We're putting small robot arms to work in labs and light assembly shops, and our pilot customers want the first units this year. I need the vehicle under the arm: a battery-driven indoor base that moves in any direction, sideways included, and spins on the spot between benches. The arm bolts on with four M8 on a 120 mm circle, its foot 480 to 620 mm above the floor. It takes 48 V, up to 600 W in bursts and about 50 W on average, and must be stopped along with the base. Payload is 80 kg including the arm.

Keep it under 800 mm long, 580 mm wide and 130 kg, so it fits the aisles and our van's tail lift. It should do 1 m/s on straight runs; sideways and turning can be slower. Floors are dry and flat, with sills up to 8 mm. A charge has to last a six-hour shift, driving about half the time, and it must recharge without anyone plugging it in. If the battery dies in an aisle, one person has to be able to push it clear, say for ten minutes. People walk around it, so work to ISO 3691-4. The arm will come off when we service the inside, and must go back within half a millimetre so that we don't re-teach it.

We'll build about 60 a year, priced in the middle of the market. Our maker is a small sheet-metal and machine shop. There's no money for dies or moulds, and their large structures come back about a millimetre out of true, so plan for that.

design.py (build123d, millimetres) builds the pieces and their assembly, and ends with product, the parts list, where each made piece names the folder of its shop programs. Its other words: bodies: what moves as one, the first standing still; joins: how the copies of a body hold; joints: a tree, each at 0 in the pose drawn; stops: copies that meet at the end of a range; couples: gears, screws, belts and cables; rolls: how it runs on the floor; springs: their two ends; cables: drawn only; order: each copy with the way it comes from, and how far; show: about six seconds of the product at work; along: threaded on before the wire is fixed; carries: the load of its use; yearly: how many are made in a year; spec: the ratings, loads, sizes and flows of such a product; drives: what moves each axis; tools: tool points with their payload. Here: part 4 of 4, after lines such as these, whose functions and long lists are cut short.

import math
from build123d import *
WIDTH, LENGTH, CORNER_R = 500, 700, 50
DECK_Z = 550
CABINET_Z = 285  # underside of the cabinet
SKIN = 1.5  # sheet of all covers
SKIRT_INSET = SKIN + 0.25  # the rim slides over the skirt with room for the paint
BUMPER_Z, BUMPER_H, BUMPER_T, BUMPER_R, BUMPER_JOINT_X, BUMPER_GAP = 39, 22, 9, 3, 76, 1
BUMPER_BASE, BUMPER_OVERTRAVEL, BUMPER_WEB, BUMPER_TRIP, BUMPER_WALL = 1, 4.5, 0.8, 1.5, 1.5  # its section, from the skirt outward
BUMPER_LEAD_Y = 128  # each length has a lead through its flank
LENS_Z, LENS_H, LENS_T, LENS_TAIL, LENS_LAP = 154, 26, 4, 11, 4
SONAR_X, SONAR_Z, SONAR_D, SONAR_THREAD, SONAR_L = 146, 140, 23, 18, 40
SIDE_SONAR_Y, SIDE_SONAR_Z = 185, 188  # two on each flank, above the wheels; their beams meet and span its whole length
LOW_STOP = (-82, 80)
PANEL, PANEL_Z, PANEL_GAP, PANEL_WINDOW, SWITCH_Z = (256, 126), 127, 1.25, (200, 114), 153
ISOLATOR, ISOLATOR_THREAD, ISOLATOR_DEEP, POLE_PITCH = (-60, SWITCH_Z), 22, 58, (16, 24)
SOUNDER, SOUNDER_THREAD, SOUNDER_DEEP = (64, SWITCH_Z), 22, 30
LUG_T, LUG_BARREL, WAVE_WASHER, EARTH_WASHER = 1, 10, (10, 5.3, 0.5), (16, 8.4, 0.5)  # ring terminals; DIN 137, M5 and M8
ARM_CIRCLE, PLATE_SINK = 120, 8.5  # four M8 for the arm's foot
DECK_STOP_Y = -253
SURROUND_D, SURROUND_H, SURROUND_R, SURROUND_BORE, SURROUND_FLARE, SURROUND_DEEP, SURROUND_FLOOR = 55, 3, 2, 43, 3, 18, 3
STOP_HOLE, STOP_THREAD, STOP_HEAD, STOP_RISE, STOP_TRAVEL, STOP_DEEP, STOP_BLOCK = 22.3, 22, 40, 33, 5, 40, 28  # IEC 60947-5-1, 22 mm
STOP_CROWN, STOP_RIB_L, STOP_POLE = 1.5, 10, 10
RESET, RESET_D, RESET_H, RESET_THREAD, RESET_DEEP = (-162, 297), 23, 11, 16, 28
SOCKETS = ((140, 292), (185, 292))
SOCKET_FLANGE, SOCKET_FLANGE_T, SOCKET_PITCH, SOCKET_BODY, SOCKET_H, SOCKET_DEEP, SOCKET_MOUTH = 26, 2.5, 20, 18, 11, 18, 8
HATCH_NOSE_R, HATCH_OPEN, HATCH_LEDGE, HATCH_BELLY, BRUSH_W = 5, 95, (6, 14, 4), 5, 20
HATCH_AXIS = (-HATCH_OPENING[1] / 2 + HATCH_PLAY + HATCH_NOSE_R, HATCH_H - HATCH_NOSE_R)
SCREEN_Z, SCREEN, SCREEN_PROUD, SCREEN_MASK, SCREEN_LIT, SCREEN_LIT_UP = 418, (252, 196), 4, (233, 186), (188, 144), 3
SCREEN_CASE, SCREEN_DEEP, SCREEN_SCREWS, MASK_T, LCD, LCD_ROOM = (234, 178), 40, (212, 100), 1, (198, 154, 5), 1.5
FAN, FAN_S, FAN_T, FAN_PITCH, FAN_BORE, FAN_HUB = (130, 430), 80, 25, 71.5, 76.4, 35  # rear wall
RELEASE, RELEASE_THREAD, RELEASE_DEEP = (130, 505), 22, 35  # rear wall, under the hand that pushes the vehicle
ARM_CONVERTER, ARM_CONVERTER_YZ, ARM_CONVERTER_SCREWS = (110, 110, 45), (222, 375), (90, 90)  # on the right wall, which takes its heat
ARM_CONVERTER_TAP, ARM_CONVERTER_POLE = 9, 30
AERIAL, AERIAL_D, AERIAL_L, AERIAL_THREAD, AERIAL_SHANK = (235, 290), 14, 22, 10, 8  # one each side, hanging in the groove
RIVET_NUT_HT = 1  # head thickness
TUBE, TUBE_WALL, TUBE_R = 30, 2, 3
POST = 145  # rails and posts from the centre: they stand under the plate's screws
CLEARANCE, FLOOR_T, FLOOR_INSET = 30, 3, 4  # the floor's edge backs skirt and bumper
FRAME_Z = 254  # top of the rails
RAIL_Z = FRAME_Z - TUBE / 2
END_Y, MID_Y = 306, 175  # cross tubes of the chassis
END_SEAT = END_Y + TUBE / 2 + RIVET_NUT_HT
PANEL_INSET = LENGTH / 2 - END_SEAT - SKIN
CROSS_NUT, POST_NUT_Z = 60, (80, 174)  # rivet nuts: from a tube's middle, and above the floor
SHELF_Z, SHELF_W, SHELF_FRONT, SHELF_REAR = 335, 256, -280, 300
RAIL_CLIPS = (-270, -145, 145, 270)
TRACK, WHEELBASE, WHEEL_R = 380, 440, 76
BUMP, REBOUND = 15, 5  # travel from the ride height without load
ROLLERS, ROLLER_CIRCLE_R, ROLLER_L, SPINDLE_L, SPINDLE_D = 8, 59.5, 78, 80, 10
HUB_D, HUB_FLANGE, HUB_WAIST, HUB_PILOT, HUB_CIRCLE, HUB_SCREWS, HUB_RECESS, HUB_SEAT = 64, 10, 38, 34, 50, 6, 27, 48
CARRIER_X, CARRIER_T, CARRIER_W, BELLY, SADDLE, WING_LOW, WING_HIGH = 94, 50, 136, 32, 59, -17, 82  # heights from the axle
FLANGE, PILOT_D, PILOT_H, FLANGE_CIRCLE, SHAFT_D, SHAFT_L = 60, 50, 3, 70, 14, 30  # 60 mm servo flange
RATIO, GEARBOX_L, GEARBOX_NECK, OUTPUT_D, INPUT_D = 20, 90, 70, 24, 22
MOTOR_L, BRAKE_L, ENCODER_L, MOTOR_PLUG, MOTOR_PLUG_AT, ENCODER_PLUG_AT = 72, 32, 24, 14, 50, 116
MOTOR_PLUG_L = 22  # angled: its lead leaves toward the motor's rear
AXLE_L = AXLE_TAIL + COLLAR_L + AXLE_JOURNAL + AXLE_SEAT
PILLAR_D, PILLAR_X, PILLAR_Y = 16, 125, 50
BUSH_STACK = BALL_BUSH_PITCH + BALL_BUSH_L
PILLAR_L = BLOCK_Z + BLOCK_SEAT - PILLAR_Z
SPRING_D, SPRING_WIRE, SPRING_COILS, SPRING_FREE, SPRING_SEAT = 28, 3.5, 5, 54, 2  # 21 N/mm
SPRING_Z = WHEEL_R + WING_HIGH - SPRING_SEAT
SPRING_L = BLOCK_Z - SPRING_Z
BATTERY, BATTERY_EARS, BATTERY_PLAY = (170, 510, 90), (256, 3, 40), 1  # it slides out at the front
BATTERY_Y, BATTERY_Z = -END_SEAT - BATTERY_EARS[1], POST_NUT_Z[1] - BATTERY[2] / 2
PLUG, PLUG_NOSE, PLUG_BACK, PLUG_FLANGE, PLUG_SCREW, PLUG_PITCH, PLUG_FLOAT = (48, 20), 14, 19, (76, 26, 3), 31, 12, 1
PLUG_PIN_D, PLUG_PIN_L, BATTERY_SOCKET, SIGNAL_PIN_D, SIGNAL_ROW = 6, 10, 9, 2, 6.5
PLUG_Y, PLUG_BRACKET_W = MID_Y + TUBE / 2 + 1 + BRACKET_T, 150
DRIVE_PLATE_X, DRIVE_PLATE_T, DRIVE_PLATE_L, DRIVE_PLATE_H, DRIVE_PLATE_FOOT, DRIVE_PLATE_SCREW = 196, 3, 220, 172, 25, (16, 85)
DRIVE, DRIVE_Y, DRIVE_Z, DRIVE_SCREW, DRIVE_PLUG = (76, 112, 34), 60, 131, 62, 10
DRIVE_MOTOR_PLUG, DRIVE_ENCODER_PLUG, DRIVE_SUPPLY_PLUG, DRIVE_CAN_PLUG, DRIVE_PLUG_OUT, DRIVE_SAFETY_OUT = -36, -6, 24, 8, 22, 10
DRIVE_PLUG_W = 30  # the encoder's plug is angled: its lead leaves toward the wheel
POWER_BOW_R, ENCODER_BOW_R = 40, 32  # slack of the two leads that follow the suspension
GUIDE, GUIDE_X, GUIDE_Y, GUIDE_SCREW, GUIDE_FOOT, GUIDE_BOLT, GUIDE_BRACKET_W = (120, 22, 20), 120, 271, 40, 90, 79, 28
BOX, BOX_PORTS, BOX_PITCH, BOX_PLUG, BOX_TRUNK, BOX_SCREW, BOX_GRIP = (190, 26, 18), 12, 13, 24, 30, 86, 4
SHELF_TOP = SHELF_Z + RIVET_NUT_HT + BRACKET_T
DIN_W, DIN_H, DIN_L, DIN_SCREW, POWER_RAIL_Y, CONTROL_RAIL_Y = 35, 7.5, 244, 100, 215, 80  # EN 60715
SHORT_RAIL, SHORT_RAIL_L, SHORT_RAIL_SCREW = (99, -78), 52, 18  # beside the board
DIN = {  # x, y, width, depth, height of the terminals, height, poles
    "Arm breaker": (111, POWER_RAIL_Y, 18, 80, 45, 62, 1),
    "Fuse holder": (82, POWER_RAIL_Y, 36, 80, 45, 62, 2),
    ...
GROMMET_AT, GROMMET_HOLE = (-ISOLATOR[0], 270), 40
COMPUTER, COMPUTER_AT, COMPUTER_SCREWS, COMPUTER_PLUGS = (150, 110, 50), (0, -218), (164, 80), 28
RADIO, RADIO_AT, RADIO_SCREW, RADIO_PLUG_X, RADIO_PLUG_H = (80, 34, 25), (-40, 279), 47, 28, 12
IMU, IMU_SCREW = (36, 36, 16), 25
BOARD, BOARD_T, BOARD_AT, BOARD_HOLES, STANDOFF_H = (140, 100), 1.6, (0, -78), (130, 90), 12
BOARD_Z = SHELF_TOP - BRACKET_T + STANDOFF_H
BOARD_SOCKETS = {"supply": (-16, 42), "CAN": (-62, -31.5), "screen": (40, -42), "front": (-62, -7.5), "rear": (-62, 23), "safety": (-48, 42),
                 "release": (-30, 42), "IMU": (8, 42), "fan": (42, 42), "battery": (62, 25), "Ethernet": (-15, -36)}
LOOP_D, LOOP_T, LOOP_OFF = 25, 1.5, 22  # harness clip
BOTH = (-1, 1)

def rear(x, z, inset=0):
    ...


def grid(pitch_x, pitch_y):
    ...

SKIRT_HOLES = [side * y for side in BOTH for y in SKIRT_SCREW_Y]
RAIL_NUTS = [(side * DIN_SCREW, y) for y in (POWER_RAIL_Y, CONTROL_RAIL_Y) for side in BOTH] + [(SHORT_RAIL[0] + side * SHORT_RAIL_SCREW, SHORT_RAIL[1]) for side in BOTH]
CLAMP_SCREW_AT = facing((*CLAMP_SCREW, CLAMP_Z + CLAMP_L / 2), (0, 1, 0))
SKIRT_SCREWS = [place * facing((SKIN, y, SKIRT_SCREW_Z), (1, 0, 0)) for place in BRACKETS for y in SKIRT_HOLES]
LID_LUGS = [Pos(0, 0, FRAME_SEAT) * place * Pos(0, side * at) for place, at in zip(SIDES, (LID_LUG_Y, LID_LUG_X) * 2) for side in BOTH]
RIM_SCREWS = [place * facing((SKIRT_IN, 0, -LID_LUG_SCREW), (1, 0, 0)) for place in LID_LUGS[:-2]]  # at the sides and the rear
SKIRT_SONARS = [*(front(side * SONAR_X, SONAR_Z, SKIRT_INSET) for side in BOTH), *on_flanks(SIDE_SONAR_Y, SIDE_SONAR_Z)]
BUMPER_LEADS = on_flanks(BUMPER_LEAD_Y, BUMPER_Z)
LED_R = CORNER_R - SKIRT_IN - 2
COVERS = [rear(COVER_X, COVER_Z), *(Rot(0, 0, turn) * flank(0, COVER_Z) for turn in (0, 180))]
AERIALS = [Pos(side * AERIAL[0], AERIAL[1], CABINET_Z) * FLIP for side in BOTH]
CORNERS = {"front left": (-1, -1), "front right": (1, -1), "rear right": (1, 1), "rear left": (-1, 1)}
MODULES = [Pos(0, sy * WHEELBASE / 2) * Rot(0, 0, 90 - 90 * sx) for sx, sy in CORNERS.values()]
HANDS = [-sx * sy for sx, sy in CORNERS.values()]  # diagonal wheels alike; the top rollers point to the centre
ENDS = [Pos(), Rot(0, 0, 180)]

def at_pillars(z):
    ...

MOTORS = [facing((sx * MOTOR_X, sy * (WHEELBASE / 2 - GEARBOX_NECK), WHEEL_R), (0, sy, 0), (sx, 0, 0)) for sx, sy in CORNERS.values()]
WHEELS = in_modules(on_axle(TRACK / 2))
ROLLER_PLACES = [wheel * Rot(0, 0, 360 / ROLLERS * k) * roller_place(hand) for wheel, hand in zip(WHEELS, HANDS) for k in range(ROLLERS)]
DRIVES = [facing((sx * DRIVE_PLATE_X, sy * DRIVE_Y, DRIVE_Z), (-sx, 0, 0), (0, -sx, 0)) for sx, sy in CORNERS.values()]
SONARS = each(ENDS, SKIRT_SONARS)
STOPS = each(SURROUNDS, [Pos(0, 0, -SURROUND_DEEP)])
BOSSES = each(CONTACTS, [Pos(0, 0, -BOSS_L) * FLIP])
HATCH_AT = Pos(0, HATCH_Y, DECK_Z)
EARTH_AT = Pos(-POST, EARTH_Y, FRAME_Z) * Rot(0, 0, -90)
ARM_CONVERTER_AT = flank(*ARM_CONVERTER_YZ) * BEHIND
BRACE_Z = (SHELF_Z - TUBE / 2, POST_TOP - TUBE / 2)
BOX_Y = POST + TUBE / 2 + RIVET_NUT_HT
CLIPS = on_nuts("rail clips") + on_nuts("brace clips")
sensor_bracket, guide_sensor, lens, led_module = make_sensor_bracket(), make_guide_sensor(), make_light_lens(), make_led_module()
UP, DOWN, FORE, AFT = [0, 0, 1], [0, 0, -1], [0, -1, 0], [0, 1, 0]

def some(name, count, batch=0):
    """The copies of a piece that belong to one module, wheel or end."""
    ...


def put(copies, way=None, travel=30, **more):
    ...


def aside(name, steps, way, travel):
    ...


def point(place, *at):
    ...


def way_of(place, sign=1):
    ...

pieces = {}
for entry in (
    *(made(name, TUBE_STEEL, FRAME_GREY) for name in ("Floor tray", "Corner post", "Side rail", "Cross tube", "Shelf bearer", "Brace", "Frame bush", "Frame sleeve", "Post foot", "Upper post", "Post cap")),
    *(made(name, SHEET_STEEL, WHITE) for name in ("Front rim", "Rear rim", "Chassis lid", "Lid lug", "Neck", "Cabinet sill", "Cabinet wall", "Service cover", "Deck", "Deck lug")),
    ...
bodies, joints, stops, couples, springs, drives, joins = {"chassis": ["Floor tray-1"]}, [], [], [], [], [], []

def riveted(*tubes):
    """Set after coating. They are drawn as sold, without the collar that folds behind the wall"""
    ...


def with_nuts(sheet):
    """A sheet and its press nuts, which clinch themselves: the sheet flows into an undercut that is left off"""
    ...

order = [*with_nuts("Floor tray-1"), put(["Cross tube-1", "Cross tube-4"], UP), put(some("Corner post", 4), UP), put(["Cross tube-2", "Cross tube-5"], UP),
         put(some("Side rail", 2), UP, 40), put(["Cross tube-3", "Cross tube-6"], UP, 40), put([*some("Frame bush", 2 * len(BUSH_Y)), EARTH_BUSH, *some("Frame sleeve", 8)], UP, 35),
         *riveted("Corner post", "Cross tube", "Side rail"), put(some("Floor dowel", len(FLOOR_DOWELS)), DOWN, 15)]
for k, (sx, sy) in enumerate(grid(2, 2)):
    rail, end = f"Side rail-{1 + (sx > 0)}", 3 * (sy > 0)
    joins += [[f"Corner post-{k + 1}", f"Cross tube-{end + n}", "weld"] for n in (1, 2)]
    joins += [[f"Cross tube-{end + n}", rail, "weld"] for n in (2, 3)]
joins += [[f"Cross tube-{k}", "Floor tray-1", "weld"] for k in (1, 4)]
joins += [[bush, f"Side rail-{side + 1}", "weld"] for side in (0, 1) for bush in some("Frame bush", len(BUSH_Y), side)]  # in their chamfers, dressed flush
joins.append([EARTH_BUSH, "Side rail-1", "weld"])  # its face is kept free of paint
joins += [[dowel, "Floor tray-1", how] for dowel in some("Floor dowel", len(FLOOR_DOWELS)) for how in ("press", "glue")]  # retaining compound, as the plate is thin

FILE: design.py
# ---- Guide sensors of the two ends, and the battery tray, which goes in nose down under the front cross tubes
def guide_sensor(k, path):
    steps = [put(f"Guide sensor-{k + 1}"), put(f"Sensor bracket-{k + 1}", UP), put(some("Guide screw", 2, k), UP)]
    return [{"group": f"guide sensor {k + 1}", "steps": steps}, put(f"@guide sensor {k + 1}", path=path), put(some("Sensor bracket screw", 2, k), UP, 10)]


TRAY_TILT = 25
order += [*guide_sensor(0, [[0, 0, FRAME_Z]]), *guide_sensor(1, [[0, 0, FRAME_Z]]),
          put("Battery tray-1", turn={"at": [0, -MID_Y, POST_NUT_Z[1]], "axis": [1, 0, 0], "angle": TRAY_TILT},
              path=[[round(v, 1) for v in Vector(0, 250, 0).rotate(Axis.X, TRAY_TILT)], [0, 0, 120]]), put(some("Tray bolt", 4), UP)]

# ---- Wheel modules; all their screws take thread locker
for m, (name, (sx, sy)) in enumerate(CORNERS.items()):
    one, two = (lambda piece: f"{piece}-{m + 1}"), (lambda piece: some(piece, 2, m))
    out, inward, middle, at = [sx, 0, 0], [-sx, 0, 0], [0, -sy, 0], point(WHEELS[m], 0, 0, 0)
    slide, wheel, rotor = f"{name} suspension", f"{name} wheel", f"{name} rotor"
    bushes = some("Ball bush", 4, m)
    cheeks = some("Right hand cheek" if HANDS[m] > 0 else "Left hand cheek", 2, m // 2)
    bodies[f"{name} carrier"] = ([*map(one, ("Carrier", "Gearbox", "Motor", "Motor brake", "Motor encoder", "Outer spacer", "Circlip", "Damper rod", "Bump pad"))]
                                 + bushes + two("Bush spacer") + two("Bearing outer ring") + some("Gearbox screw", 4, m) + some("Motor screw", 4, m))
    bodies[wheel] = ([*map(one, ("Axle", "Hub", "Gearbox output", "Tail key", "Hub key", "End washer", "End screw"))] + cheeks + two("Spacer") + two("Bearing inner ring")
                     + some("Cheek screw", 2 * HUB_SCREWS, m) + some("Roller spindle", ROLLERS, m) + some("Roller screw", 2 * ROLLERS, m))
    bodies[rotor] = [one("Motor shaft"), one("Gearbox input"), one("Clamp screw")]
    joints += [{"name": slide, "type": "slide", "on": "chassis", "moves": f"{name} carrier", "at": point(MODULES[m], PILLAR_X, 0, WHEEL_R), "axis": UP, "range": [-REBOUND, BUMP]},
               {"name": wheel, "type": "hinge", "on": f"{name} carrier", "moves": wheel, "at": at, "axis": [1, 0, 0]},
               {"name": rotor, "type": "hinge", "on": f"{name} carrier", "moves": rotor, "at": point(MOTORS[m], 0, 0, 0), "axis": way_of(MOTORS[m])}]
    stops += [{"joint": slide, "at": BUMP, "between": [one("Bump pad"), one("Damper body")]},
              {"joint": slide, "at": -REBOUND, "between": [bushes[0], two("Rebound pad")[0]]}]
    couples.append({"follows": rotor, "drive": wheel, "ratio": sx * RATIO, "between": [one("Gearbox input"), one("Gearbox output")], "unit": True})
    drives.append({"joint": wheel, "by": [one("Motor"), one("Motor shaft")], "rated": 11.5, "peak": 34, "speed": 900, "brake": True})
    springs += [{"copy": copy, "from": [f"{name} carrier", point(MODULES[m] * place, 0, 0, 0)], "to": ["chassis", point(MODULES[m] * place, 0, 0, SPRING_L)]}
                for copy, place in zip(two("Spring"), at_pillars(SPRING_Z))]
    joins += [[copy, one("Carrier"), "glue"] for copy in bushes]  # elastic adhesive, against a shoulder
    joins += [[copy, one("Axle"), "press"] for copy in two("Bearing inner ring")]  # k5, and clamped by the end screw
    joins.append([one("Gearbox output"), one("Axle"), "press"])  # a transition fit, in which the key carries the torque
    joins += [[copy, f"Side rail-{1 + (sx > 0)}", "weld"] for copy in two("Frame sleeve")]  # in their chamfers, dressed flush
    joins += [[pad, under, "glue"] for pad, under in zip([one("Bump pad"), *two("Rebound pad")], [one("Carrier"), *[one("Pillar foot")] * 2])]
    joins.append([one("Gearbox input"), one("Motor shaft"), "clamp"])
    steps = [put(one("Carrier")), *(put(copies, DOWN, BUSH_STACK + 5) for copies in (bushes[2:], two("Bush spacer"), bushes[:2])),
             put([two("Bearing outer ring")[1], two("Bearing inner ring")[1]], inward, CARRIER_T), put([two("Spacer")[0], one("Outer spacer")], inward, CARRIER_T),
             put([two("Bearing outer ring")[0], two("Bearing inner ring")[0]], inward), put(one("Circlip"), inward, 12),
             put(one("Axle"), inward, AXLE_L), put(one("Tail key"), DOWN, 8),
             put([*map(one, ("Gearbox", "Gearbox output", "Gearbox input"))], inward, 40), put(some("Gearbox screw", 4, m), out, 50),
             put([*map(one, ("Motor", "Motor brake", "Motor encoder", "Motor shaft"))], middle, 35), put(some("Motor screw", 4, m), middle, 20),
             put(one("Clamp screw"), way_of(MOTORS[m] * CLAMP_SCREW_AT), 45),
             put(one("Bump pad"), UP), put([one("Damper body"), one("Damper rod")], UP)]
    steps += aside(f"{name} pillars", [put(one("Pillar foot")), put(two("Pillar"), UP), put(two("Pillar screw"), DOWN), put(two("Rebound pad"), UP, PILLAR_L)], DOWN, PILLAR_L)
    steps += [put(two("Spring"), UP, SPRING_FREE), put(one("Top block"), UP), put(some("Block screw", 3, m), UP)]
    order += [*aside(f"{name} module", steps, out, WIDTH / 2), put(some("Floor screw", 4, m), DOWN, 15), put(one("Block shim"), out, 40), put(two("Module bolt"), UP, 55)]
    steps = [put(one("Hub"))]
    for k, way in enumerate((out, inward)):
        steps += [put(cheeks[k], way), put(some("Cheek screw", HUB_SCREWS, 2 * m + k), way, 15)]
    for k in range(m * ROLLERS, (m + 1) * ROLLERS):
        place, body = ROLLER_PLACES[k], f"{name} roller {k % ROLLERS + 1}"
        bodies[body] = [f"Roller-{k + 1}"]
        joints.append({"name": body, "type": "hinge", "on": wheel, "moves": body, "at": point(place, 0, 0, 0), "axis": way_of(place)})
        steps.append(put([f"Roller-{k + 1}", f"Roller spindle-{k + 1}"], [round(v, 6) for v in place.x_axis.direction], 35))
        steps += [put(copy, way_of(place, sign), 15) for copy, sign in zip(some("Roller screw", 2, k), (1, -1))]
    order += [put(two("Spacer")[1], out, 60), put(one("Hub key"), DOWN, 8), *aside(f"{name} wheel", steps, out, 60),
              put(one("End washer"), out, 35), put(one("End screw"), out, 55)]

# ---- The rest of the chassis
for k, side in enumerate(([1, 0, 0], [-1, 0, 0])):
    order += guide_sensor(k + 2, [[0, 0, 2 * FLOOR_T], [160 * side[0], 0, 0]])
    pair = [(2, 3), (1, 4)][k]
    order += aside(f"drive pair {k + 1}", [*with_nuts(f"Drive plate-{k + 1}"), put([f"Servo drive-{n}" for n in pair], [-v for v in side]),
                                           put([copy for n in pair for copy in some("Drive screw", 2, n - 1)], [-v for v in side], 40)], side, 100)
    order += aside(f"skirt bracket {k + 1}", with_nuts(f"Skirt bracket-{k + 1}"), UP, 30)
order += [put(some("Drive plate screw", 4) + some("Bracket screw", 4), UP, 10), put("Earth lug-1", UP), put("Earth washer-1", UP), put("Earth screw-1", UP),
          {"group": "battery plug", "steps": [*with_nuts("Plug bracket-1"), put("Battery plug-1", AFT), put(some("Plug screw", 2), AFT)]},
          put("@battery plug", path=[[0, PLUG_NOSE + PLUG_PIN_L, 0], [0, 0, 120]]), put(some("Plug bracket screw", 2), UP)]
order += aside("service panel", [
    put("Service panel-1"), put("Charging block-1", AFT), put(some("Charging block screw", 2), FORE), put(some("Charging contact", 2), AFT), put(some("Pad screw", 4), FORE),
    put(some("Charge lug", 2), FORE), put(some("Contact washer", 2), FORE), put(some("Contact screw", 2), FORE),
    put("Isolator-1", FORE), put("Isolator nut-1", AFT), put(some("Isolator screw", 4), AFT), put("Isolator knob-1", AFT),
    put("Sounder-1", AFT, 40), put("Sounder nut-1", FORE, 40)], AFT, 70)
order.append(put(some("Panel screw", 4), AFT))
joins.append(["Isolator knob-1", "Isolator-1", "press"])  # pushed onto the shaft after the nut; it turns a quarter, and is drawn fast

# ---- Upper frame, MIG-welded
order += aside("upper frame", [put("Shelf bearer-1"), put("Upper post-1", [-1, 0, 0]), put("Upper post-3", [1, 0, 0]), put("Brace-5", UP, 40),
                               put(some("Brace", 4), AFT), put(["Upper post-2", "Upper post-4"], AFT), put(["Shelf bearer-2", "Brace-6"], AFT, 40),
                               put(some("Post foot", 4), DOWN), put(some("Post cap", 4), UP), *riveted("Brace", "Shelf bearer"), put(some("Plate dowel", 2), UP)], UP, 60)
for k, (sx, sy) in enumerate(grid(2, 2)):
    others = [f"Post foot-{k + 1}", f"Post cap-{k + 1}", f"Shelf bearer-{1 + (sy > 0)}", f"Brace-{5 + (sy > 0)}", *(f"Brace-{n + (sx < 0)}" for n in (1, 3))]
    joins += [[f"Upper post-{k + 1}", other, "weld"] for other in others]
joins += [[dowel, cap, "press"] for dowel, cap in zip(some("Plate dowel", 2), ("Post cap-1", "Post cap-4"))]
order.append(put(some("Foot bolt", 8), UP, 300))
for k, end in enumerate((FORE, AFT)):
    order += [put(f"Distribution box-{k + 1}", end), put(some("Box screw", 2, k), end)]
for k, place in enumerate(CLIPS):
    order += [put(f"Harness clip-{k + 1}", way_of(place)), put(f"Clip screw-{k + 1}", way_of(place), 20)]

# ---- Chassis lid
steps = [put("Chassis lid-1")]
for k in range(len(LID_LUGS)):
    steps += aside(f"lid lug {k + 1}", with_nuts(f"Lid lug-{k + 1}"), DOWN, 30) if k < len(RIM_SCREWS) else [put(f"Lid lug-{k + 1}", DOWN)]
    joins.append([f"Lid lug-{k + 1}", "Chassis lid-1", "weld"])  # spot welds
order += [*aside("chassis lid", steps, UP, 320), put(some("Lid screw", 4), UP)]

# ---- Equipment shelf
RAILS = {POWER_RAIL_Y: "DIN rail-1", CONTROL_RAIL_Y: "DIN rail-2", SHORT_RAIL[1]: "Short rail-1"}
steps = [*with_nuts("Shelf-1"), put(some("Standoff", 4), DOWN), put("Grommet-1", UP),
         put([*RAILS.values()], UP), put(some("Rail screw", len(RAIL_NUTS)), UP)]
for name, (_, y, *_) in DIN.items():
    copy = name if name[-2] == "-" else name + "-1"
    steps.append(put(copy, UP, 120))
    joins.append([copy, RAILS[y], "snap"])
steps += [put(["Computer-1", "Radio-1", "Inertial sensor-1"], UP), put(some("Case screw", 8), UP), put("Controller board-1", UP), put(some("Board screw", 4), UP)]
order += [{"group": "shelf", "steps": steps}, put("@shelf", path=[[0, 0, 8], [0, 450, 0]]), put(some("Shelf screw", 4), UP, 200)]
joins += [["Grommet-1", "Shelf-1", "snap"], *([copy, "Shelf-1", "press"] for copy in some("Standoff", 4))]  # the standoffs clinch like the press nuts


# ---- Cabinet
def stop_steps(k, out):
    back = [-v for v in out]
    return [put(f"Stop surround-{k}", out, 35), put(f"Surround nut-{k}", back, 35), put([f"Stop body-{k}", f"Stop head-{k}"], out, 45),
            put(f"Stop nut-{k}", back, 15), put(f"Stop contacts-{k}", back)]


order += aside("cabinet", [
    *with_nuts("Deck-1"), put(some("Deck lug", 4), DOWN), *aside("cabinet wall", with_nuts("Cabinet wall-1"), DOWN, 30), put("Cabinet sill-1", DOWN), put("Neck-1", DOWN),
    *aside("screen", [put(["Screen case-1", "Screen mask-1", "Screen display-1"]), put("Screen gasket-1", AFT, 50)], FORE, 60),
    put(some("Screen clamp", 2), AFT, 45), put(some("Screen screw", 4), AFT),
    *stop_steps(2, UP), put("Reset button-1", UP), put("Reset nut-1", DOWN),
    put(["Service socket-1", "Arm socket-1"], UP), put(some("Socket screw", 8), UP), put(["Bridging plug-1", "Arm cap-1"], UP),
    put(["Fan frame-1", "Fan rotor-1"], FORE), put("Fan guard-1", FORE), put(some("Fan screw", 4), AFT, 40), put(some("Fan nut", 4), FORE),
    put("Arm converter-1", [-1, 0, 0], 60), put(some("Arm converter screw", 4), [1, 0, 0]),
    put("Release switch-1", AFT, 40), put("Release nut-1", FORE, 40), put(some("Aerial", 2), DOWN),
    *(put(f"Aerial nut-{k + 1}", path=[[0, 0, 15], [-60 * side, -30, 0], [0, 0, -80]]) for k, side in enumerate(BOTH)),
    *aside("hatch", [put("Hatch frame-1"), *aside("hatch lid", [put("Hatch lid-1"), put("Hatch brush-1", DOWN)], UP, 30),
                     put("Hatch pin-1", [-1, 0, 0]), put("Hatch pin-2", [1, 0, 0])], UP, 30)], UP, 300)
order += [put(some("Lug screw", 8), UP), put("Mounting plate-1", UP), put(some("Plate screw", 4), UP)]
for k, place in enumerate(COVERS):
    order += [put(f"Service cover-{k + 1}", way_of(place)), put(some("Cover screw", 4, k), way_of(place))]
joins += [[a, b, "weld"] for a, b in (("Deck-1", "Cabinet wall-1"), ("Cabinet wall-1", "Cabinet sill-1"), ("Cabinet sill-1", "Neck-1"))]  # TIG, ground smooth
joins += [[lug, "Deck-1", "weld"] for lug in some("Deck lug", 4)]  # spot welds
joins += [["Hatch frame-1", "Deck-1", "glue"], ["Hatch brush-1", "Hatch lid-1", "glue"], *([pin, "Hatch lid-1", "press"] for pin in some("Hatch pin", 2))]
joins += [[f"Screen {part}-1", "Screen case-1", "glue"] for part in ("mask", "display", "gasket")]
joins += [["Arm cap-1", "Arm socket-1", "press"], ["Bridging plug-1", "Service socket-1", "press"]]  # pushed on by hand; the plug's latch is left off
bodies["hatch"] = ["Hatch lid-1", "Hatch brush-1", *some("Hatch pin", 2)]
joints.append({"name": "hatch", "type": "hinge", "on": "chassis", "moves": "hatch", "at": point(HATCH_AT, 0, *HATCH_AXIS), "axis": [1, 0, 0], "range": [0, HATCH_OPEN], "holds_by": "hand"})
stops += [{"joint": "hatch", "at": at, "between": ["Hatch lid-1", "Hatch frame-1"]} for at in (0, HATCH_OPEN)]
for k, name in enumerate(("chassis stop", "deck stop")):  # a head latches when pushed; the twist that frees it is left out
    bodies[name] = [f"Stop head-{k + 1}"]
    joints.append({"name": name, "type": "slide", "on": "chassis", "moves": name, "at": point(STOPS[k], 0, 0, STOP_RISE), "axis": way_of(STOPS[k], -1),
                   "range": [0, STOP_TRAVEL], "holds_by": [f"Stop head-{k + 1}", f"Stop body-{k + 1}"]})

# ---- Battery and skirts: last on and first off, with the cabinet in place. A skirt comes off whole, with its rim and its bumper,
# after four skirt screws and its rim screws, all of which lie open.
order += [put("Battery-1", FORE, BATTERY[1] + 30), put(some("Battery screw", 2), FORE)]
for k, (name, out, back) in enumerate((("Front", FORE, AFT), ("Rear", AFT, FORE))):
    half = f"{name} skirt-1"
    steps = with_nuts(half)
    for n, sx in zip((2 * k + 1, 2 * k + 2), (out[1], -out[1])):
        steps += [put(f"Light lens-{n}", [sx, out[1], 0]), put(f"LED module-{n}", [-sx, back[1], 0])]
        joins += [[f"Light lens-{n}", half, "glue"], [f"LED module-{n}", half, "glue"]]  # elastic adhesive tape
    for n in range(k * len(SKIRT_SONARS), (k + 1) * len(SKIRT_SONARS)):
        steps += [put(f"Ultrasonic sensor-{n + 1}", way_of(SONARS[n]), SONAR_L + 10), put(f"Sensor nut-{n + 1}", way_of(SONARS[n], -1), SONAR_L + 10)]
    for side, (piece, grommet) in enumerate(zip((f"Bumper-{k + 1}", f"Short bumper-{k + 1}"), some("Bumper grommet", 2, k))):
        way = way_of(ENDS[k] * BUMPER_LEADS[side])
        steps += [put(grommet, way), put(piece, way, WIDTH)]  # a straight profile, laid round the corner and pressed on
        joins += [[grommet, half, "snap"], [piece, half, "glue"]]  # acrylic foam tape, on a primer
    steps += stop_steps(1, out) if name == "Front" else []
    order += [*aside(f"{name.lower()} skirt", steps, out, LENGTH / 2), put(f"{name} rim-1", out, LENGTH / 2)]
order += [put(some("Tongue screw", 4), FORE), *(put(some("Rim screw", 2, k), way_of(place)) for k, place in enumerate(RIM_SCREWS[::2]))]
order += [put(some("Skirt screw", len(SKIRT_HOLES), k), way_of(place)) for k, place in enumerate(SKIRT_SCREWS[::len(SKIRT_HOLES)])]

# ---- Cables
# Supply rails
#   48 V (51.2 V, 58.4 on charge, 30 Ah), 40 A rated and 75 A for seconds. Each fuse is rated no higher than the thinnest wire behind it
#   (IEC 60204-1: 1.5 mm2 15 A, 2.5 mm2 21 A, 4 mm2 28 A, 6 mm2 36 A, 10 mm2 50 A).
#       Battery's own fuse, 50 A, all in 10 mm2: drawer plug, two-pole isolator, the inputs of fuse holder and arm breaker, the 0 V row of the bus
#       terminals, and its bond to an M8 bush of the welded chassis frame.
#       Drives, 32 A slow fuse (20 A rated; it holds the 55 A of all four at peak and full speed for minutes), all in 6 mm2 or more: contactor 1, and a
#       second later contactor 2, which the precharge resistor bridges; then the front row of the bus terminals. From there 2 x 6 mm2 to each pair of
#       drives, and 2 x 6 mm2 to the brake chopper (22 A), which takes the braking energy when the battery is full, cold or cut off.
#       Arm, 16 A electronic breaker ahead of the contactors, so that a stop doesn't restart its controller: 2 x 2.5 mm2 and the pilot's core to the
#       arm's converter, which holds 48 V, and on to the arm socket (250 V, 25 A).
#       The socket is dead until the arm's plug closes the pilot, which is the breaker's enable input; the breaker then limits the inrush.
#       Both converters, 10 A fuse ahead of the contactors, 1.5 mm2.
#       The 0 V row has a way for each conductor: bond, left drives, chopper, right drives, converters, arm and battery.
#   Charging, 15 A: 4 mm2 from the contacts to the battery's charge port. That has its own 20 A fuse and blocks outward, so the contacts are dead off
#       the dock. The management board reports dock voltage, charge, current and temperature by CAN, and closes the port on the controller's word.
#   24 V, 5 A (converter, control terminals): safety relay, speed monitor, contactor coils; controller board, and through its 3 A fuse the drives' logic, the
#       brakes and the buffer battery's charger, through its 2 A fuse screen, sensors, lights, sounder and fan.
#   24 V buffer battery, 1.1 Ah: only the brakes, by way of the release button; 50 minutes, with the main battery flat, cut off or taken out.
#   12 V, 5 A (converter): computer, and through its Ethernet lead the radio, which has a coaxial lead to each aerial.
# Loads
#   Each motor (6.5 A rated, 20 A peak in its phases): its own 30 A drive, by the orange cable. Encoder: the same drive, green cable, and
#       from there unprocessed to the speed monitor, in a yellow cable that also brings the drive its two channels of safe torque off.
#   Drives: CAN, 24 V, the quick-stop line and the brake line from the controller board, in one cable that is looped from drive to drive.
#   Brakes (24 V, 0.3 A each): the brake line passes the drives unswitched, into the orange cables. It is fed through the safety relay's two delayed
#       contacts, the board's parking switch and the release button, which changes over to the buffer battery for as long as it is held.
#   Two guide sensors (CAN), four ultrasonic sensors (warning outputs, to isolated inputs), two lights and, at the rear, the sounder (switched outputs):
#       the distribution box of that end, and its grey trunk to the controller board. Inertial sensor, screen and fan: their own sockets on the board.
#   The guide sensors at the ends follow a strip along y and those at the sides one along x; a strip across the way marks a station.
# Stops, category 1 of IEC 60204-1
#   Both stop buttons, the arm's stop (two channels each) and the four lengths of the bumper (yellow trunks): safety relay. Its instant contacts open the
#       quick-stop line and stop the arm, and the drives ramp down at 0.2 g, at which no wheel lifts. At standstill, or after 0.7 s, it takes the torque off,
#       drops both contactors and cuts the brake line. The reset button restarts it.
#   The speed monitor watches that ramp. If a wheel hasn't followed it within 0.05 s, torque and brake line are cut at once, and the spring brakes stop the
#       vehicle. Neither board nor CAN has a part in this. Four wheels make three motions, so the front pair's speeds add up to the rear pair's:
#       an encoder that freezes or miscounts breaks this sum, and stops the vehicle too.
#   The ultrasonic sensors' second outputs (yellow trunks) stop it for anything within 0.7 m of the face that leads. From 1 m/s it needs 0.4 m (0.145 s of
#       lag, 0.115 of it in the sensors), and 0.5 m if the ramp fails. They are muted only at step 1, as the speed monitor measures it.
#   Service socket, 12 contacts: Ethernet (4), the arm's stop (4), the stop's way out to the arm (2) and its stowed signal (2). Without an arm the bridging
#       plug links the arm's stop and the stowed signal, and the vehicle runs at all steps. With the socket open it can't be reset.
#   The relay's 20 inputs: three stops (6), stowed (2), reset, the contactors' mirror contacts, bumper (4), end sensors (4), flank sensors (2, a side in series).
# Speed steps, of the fastest corner; the speed monitor stops the vehicle above each limit
#   1, 0.05 m/s: starting, stopping, docking, and all travel with the arm not stowed. The bumper trips in 1.5 mm, and the vehicle stops 2.1 mm later
#       (0.03 s and the ramp), within the 4.5 mm of hollow behind the contact strip. A wall ahead pushes the chassis stop button first, to the same end.
#   2, 0.3 m/s: the limit for slantwise travel and for spinning (40 degrees a second), since no beam looks past a corner. As ISO 3691-4 has it for travel
#       without detection, that is for marked turning places, with lights and sounder on; elsewhere these moves keep to step 1.
#   3, 0.6 m/s: the limit sideways, within 5 degrees of x. At 0.7 m the flank's two beams meet and reach y = 372, past the bumper's 357.
#   4, 1 m/s: ahead and astern only, within 5 degrees of y. At 0.7 m the end's two beams overlap and reach x = 333, past the bumper's 257.
# The deck leans on its springs by a degree under 105 N m, alike each time; the arm's controller has the lean from the inertial sensor, by Ethernet.
# A cable of several cores is drawn to one of its terminals, and the inline plugs of what leads to the skirts and the cabinet are left off
RED, BLACK, GREY, ORANGE, GREEN, YELLOW, VIOLET = (f"{colour} rubber" for colour in ("red", "black", "grey", "orange", "green", "yellow", "#6a3d9a"))
BEND = 3.25  # radius of a cable's bends, in diameters
cables = []


def lay(d, finish, *corners):
    """A cable on the chassis, straight from corner to corner, with each corner rounded."""
    corners = [Vector(c) for c in corners]
    ways = [(b - a).normalized() for a, b in zip(corners, corners[1:])]
    through = [(corners[0], ways[0])]
    for corner, a, b in zip(corners[1:], ways, ways[1:]):
        reach = BEND * d * math.tan(math.radians(a.get_angle(b)) / 2)
        through += [(corner - a * reach, a), (corner + b * reach, b)]
    through.append((corners[-1], ways[-1]))
    cables.append({"d": d, "finish": finish, "through": [["chassis", [round(v, 2) for v in at], [round(v, 4) for v in way]] for at, way in through]})


def hang(d, finish, corner, *places):
    """A cable that hangs free from this corner's carrier to the chassis, through these points and headings."""
    cables.append({"d": d, "finish": finish, "through": [["chassis" if k else f"{corner} carrier", [round(v, 2) for v in at], [round(v, 4) for v in Vector(way).normalized()]]
                                                         for k, (at, way) in enumerate(places)]})


def over(start, z, *rest):
    """Corners of a run that leaves plumb, crosses at height z by the plan points given, and arrives plumb."""
    return [start, *[(p[0], p[1], z) for p in (start, *rest)], rest[-1]]


def terminal(name, side, pole):
    x, y, width, depth, shoulder, _, poles = DIN[name]
    return x + (pole - (poles - 1) / 2) * width / poles, y + side * (depth / 2 - 8), SHELF_TOP + DIN_H + shoulder - 1


def barrel_of(place, d):
    """The mouth of a ring terminal that lies here."""
    return (place * Pos(0, -2 * d, LUG_BARREL)).position


def top_of(name):
    return *DIN[name][:2], SHELF_TOP + DIN_H + DIN[name][5]


def on_board(socket_name):
    x, y = BOARD_SOCKETS[socket_name]
    return BOARD_AT[0] + x, BOARD_AT[1] + y, BOARD_Z + BOARD_T


def to_computer(start, z, plug, room, *by):
    x, y, low = COMPUTER_AT[0] + (plug - 1.5) * COMPUTER_PLUGS, COMPUTER_AT[1] + COMPUTER[1] / 2 + 6, SHELF_TOP + 20
    return [*over(start, z, *by, (x, y + room, low)), (x, y, low)]


def on_drive(sx, y):
    return sx * (DRIVE_PLATE_X - DRIVE_PLUG_OUT), y, DRIVE_Z + DRIVE[1] / 2 + DRIVE_PLUG


def in_loop(sx, sy, dx, dy):
    """Plan point inside the clip on a side brace."""
    return sx * (POST + TUBE / 2 + RIVET_NUT_HT + LOOP_D / 2 + LOOP_T + 0.5) + dx, sy * (CROSS_NUT + LOOP_OFF) + dy


# Motor to drive, slack for the suspension: the power lead bows toward the middle, and the encoder's passes under it and climbs in a half turn
for m, (name, (sx, sy)) in enumerate(CORNERS.items()):
    start = point(MOTORS[m], (FLANGE + MOTOR_PLUG) / 2, 0, -MOTOR_PLUG_AT - MOTOR_PLUG_L / 2)
    end = point(DRIVES[m], 0, DRIVE_MOTOR_PLUG, DRIVE[2] + DRIVE_PLUG)
    knee = [start[0] + sx * POWER_BOW_R, start[1] - sy * POWER_BOW_R, (start[2] + end[2]) / 2]
    hang(7, ORANGE, name, (start, (0, -sy, 0)), (knee, (sx, 0, 1 / 3)), (end, (sx, 0, 0)))
    start = point(MOTORS[m], FLANGE / 2 + MOTOR_PLUG, 0, -ENCODER_PLUG_AT)
    end = Vector(point(DRIVES[m], 0, DRIVE_ENCODER_PLUG, DRIVE[2] + DRIVE_PLUG / 2)) + (0, sy * DRIVE_PLUG_W / 2, 0)
    knee, crown = (end + Vector(at) * ENCODER_BOW_R for at in ((-sx, 0, -2), (-sx / 4, sy, -1)))
    hang(6, GREEN, name, (start, (sx, 0, 0)), (knee, (sx / 2, sy, 0)), (crown, (sx / 3, 0, 1)), (end, (0, -sy, 0)))

# Battery plug, isolator and charging contacts
PANEL_Y, SKIRT_X, SKIRT_Y = LENGTH / 2 - PANEL_INSET, WIDTH / 2 - SKIRT_INSET, LENGTH / 2 - SKIRT_INSET
POLES = [Vector((k - 1.5) * PLUG_PITCH, PLUG_Y + PLUG_BACK, POST_NUT_Z[1]) for k in range(4)]
for pole, boss, finish in zip(POLES[:2], BOSSES[::-1], (BLACK, RED)):
    barrel = barrel_of(boss, 5)
    lay(4, finish, pole, pole + (0, 16, 0), barrel - (0, 16, 0), barrel)
for pole, side, finish, run in zip(POLES[2:], BOTH, (BLACK, RED), ((452, (-30, 262), terminal("Bus terminals", 1, 6)), (425, terminal("Fuse holder", 1, 0)))):
    x, y, low, high = side * POLE_PITCH[0] / 2 - ISOLATOR[0], PANEL_Y - ISOLATOR_DEEP, SWITCH_Z - POLE_PITCH[1] / 2, SWITCH_Z + POLE_PITCH[1] / 2
    lay(6, finish, pole, pole + (0, 16, 0), (x, y - 16, low), (x, y, low))
    lay(6, finish, (x, y, high), (x, y - 21, high), (x, y - 21, FRAME_Z), (x, GROMMET_AT[1], BRACE_Z[0]), (x, GROMMET_AT[1], 355), *over((x, 290, 390), *run))
x, y, z = 0, GROMMET_AT[1] + 9, POST_NUT_Z[1] + SIGNAL_ROW
lay(4, VIOLET, (x, PLUG_Y + PLUG_BACK, z), (x, PLUG_Y + PLUG_BACK + 15, z), (GROMMET_AT[0], y, FRAME_Z),
    *over((GROMMET_AT[0], y, CABINET_Z), 462, (78, 200), on_board("battery")))

# On the shelf: diameter, colour, from, height of the crossing, to
for d, finish, start, level, end in (
    (6, RED, terminal("Fuse holder", -1, 0), 430, terminal("Contactor-1", -1, 0)),
    (6, RED, terminal("Contactor-1", 1, 2), 430, terminal("Contactor-2", 1, 2)),
    (6, RED, terminal("Contactor-2", -1, 2), 440, terminal("Bus terminals", -1, 4)),
    (6, RED, terminal("Fuse holder", 1, 1), 420, terminal("Arm breaker", -1, 0)),
    *((5, RED, terminal("Precharge module", side, 0), 425, terminal("Contactor-2", side, 1)) for side in BOTH),
    (8, BLACK, terminal("Bus terminals", -1, 6), 442, terminal("Brake chopper", 1, 0)),
    (3, RED, terminal("Fuse holder", -1, 1), 440, terminal("Converter 24 V", 1, 1)),
    (3, GREY, terminal("Converter 24 V", 1, 0), 432, terminal("Converter 12 V", 1, 1)),
    (3, BLACK, terminal("Converter 12 V", 1, 0), 447, terminal("Bus terminals", 1, 4)),
    (6, GREEN, terminal("Bus terminals", 1, 0), 405, tuple(barrel_of(EARTH_AT, 8))),  # bond to the frame
    (5, GREY, terminal("Converter 24 V", -1, 0), 445, terminal("Control terminals", -1, 3)),
    (4, GREY, terminal("Control terminals", 1, 0), 458, top_of("Safety relay")),
    (4, GREY, terminal("Control terminals", -1, 1), 410, on_board("supply")),
    (4, GREY, terminal("Buffer battery", -1, 0), 430, on_board("release")),
    (3, YELLOW, terminal("Safety relay", 1, 4), 455, top_of("Contactor-1")),
    (3, YELLOW, terminal("Safety relay", 1, 3), 461, top_of("Contactor-2")),
    (5, YELLOW, terminal("Safety relay", -1, 3), 432, on_board("safety")),
    (5, YELLOW, terminal("Safety relay", -1, 4), 453, terminal("Speed monitor", 1, 1)),
    (4, GREY, (0, 0, SHELF_TOP + IMU[2]), 375, on_board("IMU")),
    (4, YELLOW, (0, DECK_STOP_Y, DECK_Z - SURROUND_DEEP - STOP_DEEP), 462, terminal("Safety relay", -1, 0)),
    (4, YELLOW, (*RESET, DECK_Z - RESET_DEEP), 484, terminal("Safety relay", 1, 0)),
):
    lay(d, finish, *over(start, level, end))
SERVICE_PINS = [(SOCKETS[1][0] + 4 * side, SOCKETS[1][1], DECK_Z - SOCKET_DEEP) for side in BOTH]
ARM_IN, ARM_OUT = [point(ARM_CONVERTER_AT, side * ARM_CONVERTER_POLE, 1 - ARM_CONVERTER[1] / 2, ARM_CONVERTER[2] / 2) for side in BOTH]
lay(7, BLACK, *over(terminal("Arm breaker", 1, 0), 456, ARM_IN))
lay(7, BLACK, *over(ARM_OUT, 456, (*SOCKETS[0], DECK_Z - SOCKET_DEEP)))
lay(5, YELLOW, *over(SERVICE_PINS[0], 486, terminal("Safety relay", 1, 1)))
start = Vector(point(rear(*RELEASE), 0, 0, -RELEASE_DEEP))
lay(4, GREY, start, start - (0, 40, 0), (-60, 200, 473), (*terminal("Buffer battery", 1, 0)[:2], 473), terminal("Buffer battery", 1, 0))
for side, place in zip(BOTH, AERIALS):
    lay(3, BLACK, *over(point(place, 0, 0, -AERIAL_SHANK), 389, (side * POST, 300), (RADIO_AT[0] + side * 2 * RADIO_PLUG_X, 300),
                        (RADIO_AT[0] + side * RADIO_PLUG_X, RADIO_AT[1], SHELF_TOP + RADIO[2] + RADIO_PLUG_H)))
lay(4, GREY, *to_computer(terminal("Converter 12 V", -1, 0), 435, 3, 15))
lay(5, VIOLET, *to_computer(SERVICE_PINS[1], 479, 2, 19, (100, 200)))
lay(4, VIOLET, *to_computer(on_board("Ethernet"), 390, 1, 15))
lay(5, VIOLET, *to_computer((*RADIO_AT, SHELF_TOP + RADIO[2]), 479, 0, 19))
SCREEN_PLUG_Y, FAN_Y, AISLE_X = SCREEN_DEEP + 8 - LENGTH / 2, LENGTH / 2 - SKIN - FAN_T + 2, 3 - SHELF_W / 2
lay(5, GREY, (0, SCREEN_PLUG_Y, SCREEN_Z), (0, SCREEN_PLUG_Y + 25, SCREEN_Z), (100, -230, SCREEN_Z), (100, -170, SCREEN_Z),  # service loop
    (*on_board("screen")[:2], SCREEN_Z), on_board("screen"))
lay(3, BLACK, (AISLE_X, FAN_Y, FAN[1] - FAN_S / 2), (AISLE_X, FAN_Y, 360), (AISLE_X, 20, 360), (AISLE_X, -10, 390),
    (*on_board("fan")[:2], 390), on_board("fan"))

# Down to the drives
OUTSIDE_X, LOOP_Z = POST + 45, BRACE_Z[0] - 25
for sx, pole, level in ((-1, 1, 425), (1, 3, 470)):
    start, loop, end = terminal("Bus terminals", 1, pole), in_loop(sx, 1, -2 * sx, -5), on_drive(sx, DRIVE_Y + DRIVE_SUPPLY_PLUG)
    lay(8, BLACK, *over(start, level, (sx * OUTSIDE_X, start[1]), (*loop, LOOP_Z)), (*end[:2], LOOP_Z - 50), end)
    lay(8, BLACK, *over(on_drive(sx, DRIVE_Y - DRIVE_SUPPLY_PLUG), 226, on_drive(sx, DRIVE_SUPPLY_PLUG - DRIVE_Y)))
    lay(5, VIOLET, *over(on_drive(sx, DRIVE_Y - DRIVE_CAN_PLUG), 238, on_drive(sx, DRIVE_CAN_PLUG - DRIVE_Y)))
lay(5, VIOLET, *over(on_drive(-1, DRIVE_Y + DRIVE_CAN_PLUG), 297, on_drive(1, DRIVE_Y + DRIVE_CAN_PLUG)))
start = on_drive(-1, -DRIVE_Y - DRIVE_CAN_PLUG)
lay(5, VIOLET, start, (*start[:2], LOOP_Z - 40), *over((*in_loop(-1, -1, 1, 8), LOOP_Z), 400, on_board("CAN")))
for sx, sy, level, *by in ((-1, -1, 440, (-OUTSIDE_X, -125)), (1, -1, 440), (1, 1, 440, (OUTSIDE_X, 40)), (-1, 1, 446, (-POST, 10))):  # from each drive to the speed monitor
    start, loop = (sx * (DRIVE_PLATE_X - DRIVE_SAFETY_OUT), *on_drive(sx, sy * DRIVE_Y - sx * DRIVE_SUPPLY_PLUG)[1:]), in_loop(sx, sy, 7 * sx, 4)
    lay(5, YELLOW, start, (*start[:2], LOOP_Z - 50), *over((*loop, LOOP_Z), level, *by, terminal("Speed monitor", sy, 1 + sx)))

# Trunks of the distribution boxes, round the posts and up to the shelf
RUN_X, RUN_Z = in_loop(1, 1, 0, 0)[0], RAIL_Z - LOOP_OFF
TRUNK_X, TRUNK_Y = BOX[0] / 2 + BOX_TRUNK, BOX_Y + BOX[2] / 2
for sx, sy, finish, turn_x, run in (
    (-1, -1, GREY, 150, (380, (-100, -TRUNK_Y), on_board("front"))),
    (-1, 1, GREY, 195, (408, (-195, 0), on_board("rear"))),
    (1, -1, YELLOW, 150, (470, (100, -TRUNK_Y), terminal("Safety relay", -1, 2))),
    (1, 1, YELLOW, 150, (467, (100, TRUNK_Y), terminal("Safety relay", 1, 2))),
):
    lay(6, finish, (sx * TRUNK_X, sy * TRUNK_Y, BRACE_Z[0]), *over((sx * turn_x, sy * TRUNK_Y, BRACE_Z[0]), *run))

# Chassis stop, along the left rail to the safety relay; all leads at the front keep under or beside the battery's way
FRONT_Y, UNDER_Z = -END_SEAT - 9, BATTERY_Z - 17
start = (LOW_STOP[0], SURROUND_DEEP + STOP_DEEP - SKIRT_Y - 4, LOW_STOP[1] + STOP_POLE)
lay(4, YELLOW, *over(start, UNDER_Z, (start[0], FRONT_Y), (7 - RUN_X, FRONT_Y, RUN_Z - 5)), (7 - RUN_X, -102, RUN_Z - 5),
    *over((*in_loop(-1, -1, 7, 0), LOOP_Z), 453, terminal("Safety relay", -1, 1)))


# Sensors, bumper and lights of each end, to its distribution box
def to_box(sx, sy, port, x, z):
    """Corners from a run along y at x and z: up, and inward to this port, which counts from the box's end."""
    plug = Vector(sx * ((BOX_PORTS - 1) / 2 - port) * BOX_PITCH, sy * (BOX_Y + BOX[2] + BOX_PLUG), BRACE_Z[0])
    lane = plug.Y + sy * (14 + 6 * port)
    return [(sx * x, lane, z), (sx * x, lane, plug.Z), (plug.X, lane, plug.Z), plug]


GUIDE_PLUG_Z, CLIP_Y, LEAD_ROOM = CLEARANCE + GUIDE[2] + 12, RAIL_CLIPS[-1] + 20, 14
for sy in BOTH:
    for sx in BOTH:
        start = Vector(sx * (SKIRT_X - SONAR_L), sy * SIDE_SONAR_Y, SIDE_SONAR_Z)
        knee = start - (sx * LEAD_ROOM, 0, 0)
        lay(4, BLACK, start, knee, (knee.X, knee.Y, RAIL_Z), *to_box(sx, sy, 0, abs(knee.X), CABINET_Z))
        start = Vector(sx * SONAR_X, sy * (SKIRT_Y - SONAR_L), SONAR_Z)
        knee = start - (0, sy * LEAD_ROOM, 0)
        lay(4, BLACK, start, knee, (sx * (RUN_X - 2), knee.Y, SIDE_SONAR_Z), (sx * (RUN_X - 2), knee.Y, RUN_Z + 5), *to_box(sx, sy, 2, RUN_X - 2, RUN_Z + 5))
        start = (sx * (SKIRT_X + BUMPER_BASE + BUMPER_OVERTRAVEL), sy * BUMPER_LEAD_Y, BUMPER_Z)
        lay(4, YELLOW, start, *over((sx * (SKIRT_X - 18), *start[1:]), RUN_Z, (sx * (RUN_X + 4), start[1], RUN_Z))[:-1], *to_box(sx, sy, 3, RUN_X + 4, RUN_Z - 4))
        start = (sx * (WIDTH / 2 - CORNER_R - LENS_TAIL / 2), sy * (LENGTH / 2 - CORNER_R + LED_R - 3), LENS_Z + LENS_H / 2 + 5)
        lay(4, GREY, start, (*start[:2], RUN_Z + 5), (sx * (RUN_X + 4), sy * CLIP_Y, RUN_Z + 5), *to_box(sx, sy, 5, RUN_X + 4, RUN_Z + 5))
    lay(4, BLACK, *over((sy * GUIDE_X, 0, GUIDE_PLUG_Z), 180, (sy * 105, sy * 120, CABINET_Z)), *to_box(sy, sy, 1, 105, CABINET_Z))
lay(4, BLACK, *over((0, -GUIDE_Y, GUIDE_PLUG_Z), UNDER_Z, (0, FRONT_Y), (RUN_X - 7, FRONT_Y, RUN_Z - 3)), *to_box(1, -1, 4, RUN_X - 7, RUN_Z - 3))
lay(4, BLACK, (0, GUIDE_Y, GUIDE_PLUG_Z), (0, GUIDE_Y, UNDER_Z - 20), (-46, GUIDE_Y, UNDER_Z + 20), (-46, GUIDE_Y, CABINET_Z), *to_box(-1, 1, 4, 46, CABINET_Z))
start = (-SOUNDER[0], PANEL_Y - SOUNDER_DEEP, SOUNDER[1])
lay(4, GREY, start, (start[0], GUIDE_Y, start[2]), (start[0], GUIDE_Y, CABINET_Z), (-90, GUIDE_Y - 15, CABINET_Z), *to_box(-1, 1, 1, 90, CABINET_Z))


def sprung(front_wheels, rear_wheels):
    return {f"{name} suspension": BUMP * (rear_wheels if sy > 0 else front_wheels) for name, (_, sy) in CORNERS.items()}


def rollers(turn):
    return {f"{name} roller {k + 1}": turn for name in CORNERS for k in range(ROLLERS)}


product = {
    "name": "Omnidirectional mobile robot base",
    "yearly": 60,
    "pieces": pieces,
    "bodies": bodies,
    "joins": joins,
    "joints": joints,
    "stops": stops,
    "couples": couples,
    "springs": springs,
    "drives": drives,
    "tools": [{"on": "Mounting plate-1", "at": [0, 0, DECK_Z], "payload_kg": 80}],
    "rolls": {"along": FORE, "wheels": [[f"{name} wheel", *some("Roller", ROLLERS, m)] for m, name in enumerate(CORNERS)]},
    "carries": [{"on": ["Mounting plate-1"], "newtons": 800}],
    "cables": cables,
    "order": order,
    "show": [{"move": {"roll": 400}, "seconds": 1.5},  # ahead
             {"move": {"roll": 500, **sprung(1, 0)}, "seconds": 0.4, "steady": True},  # over a sill, front wheels first
             {"move": {"roll": 600, **sprung(0, 1)}, "seconds": 0.4, "steady": True},
             {"move": {"roll": 650, **sprung(0, 0)}, "seconds": 0.4},
             {"move": {"deck stop": STOP_TRAVEL, "chassis stop": STOP_TRAVEL, "hatch": 90, **rollers(360)}, "seconds": 1},  # halted, for the arm's cables
             {"move": {"deck stop": 0, "chassis stop": 0, "hatch": 0, **rollers(0)}, "seconds": 0.8},
             {"move": {"roll": 0}, "seconds": 2}],  # and back
    "spec": {"size": [LENGTH + 21, WIDTH + 15, DECK_Z + 20], "grams": 100000, "volts": 51.2, "run_hours": 6,
             "mates": [["Mounting plate-1", f"PCD {ARM_CIRCLE}"]]},
}
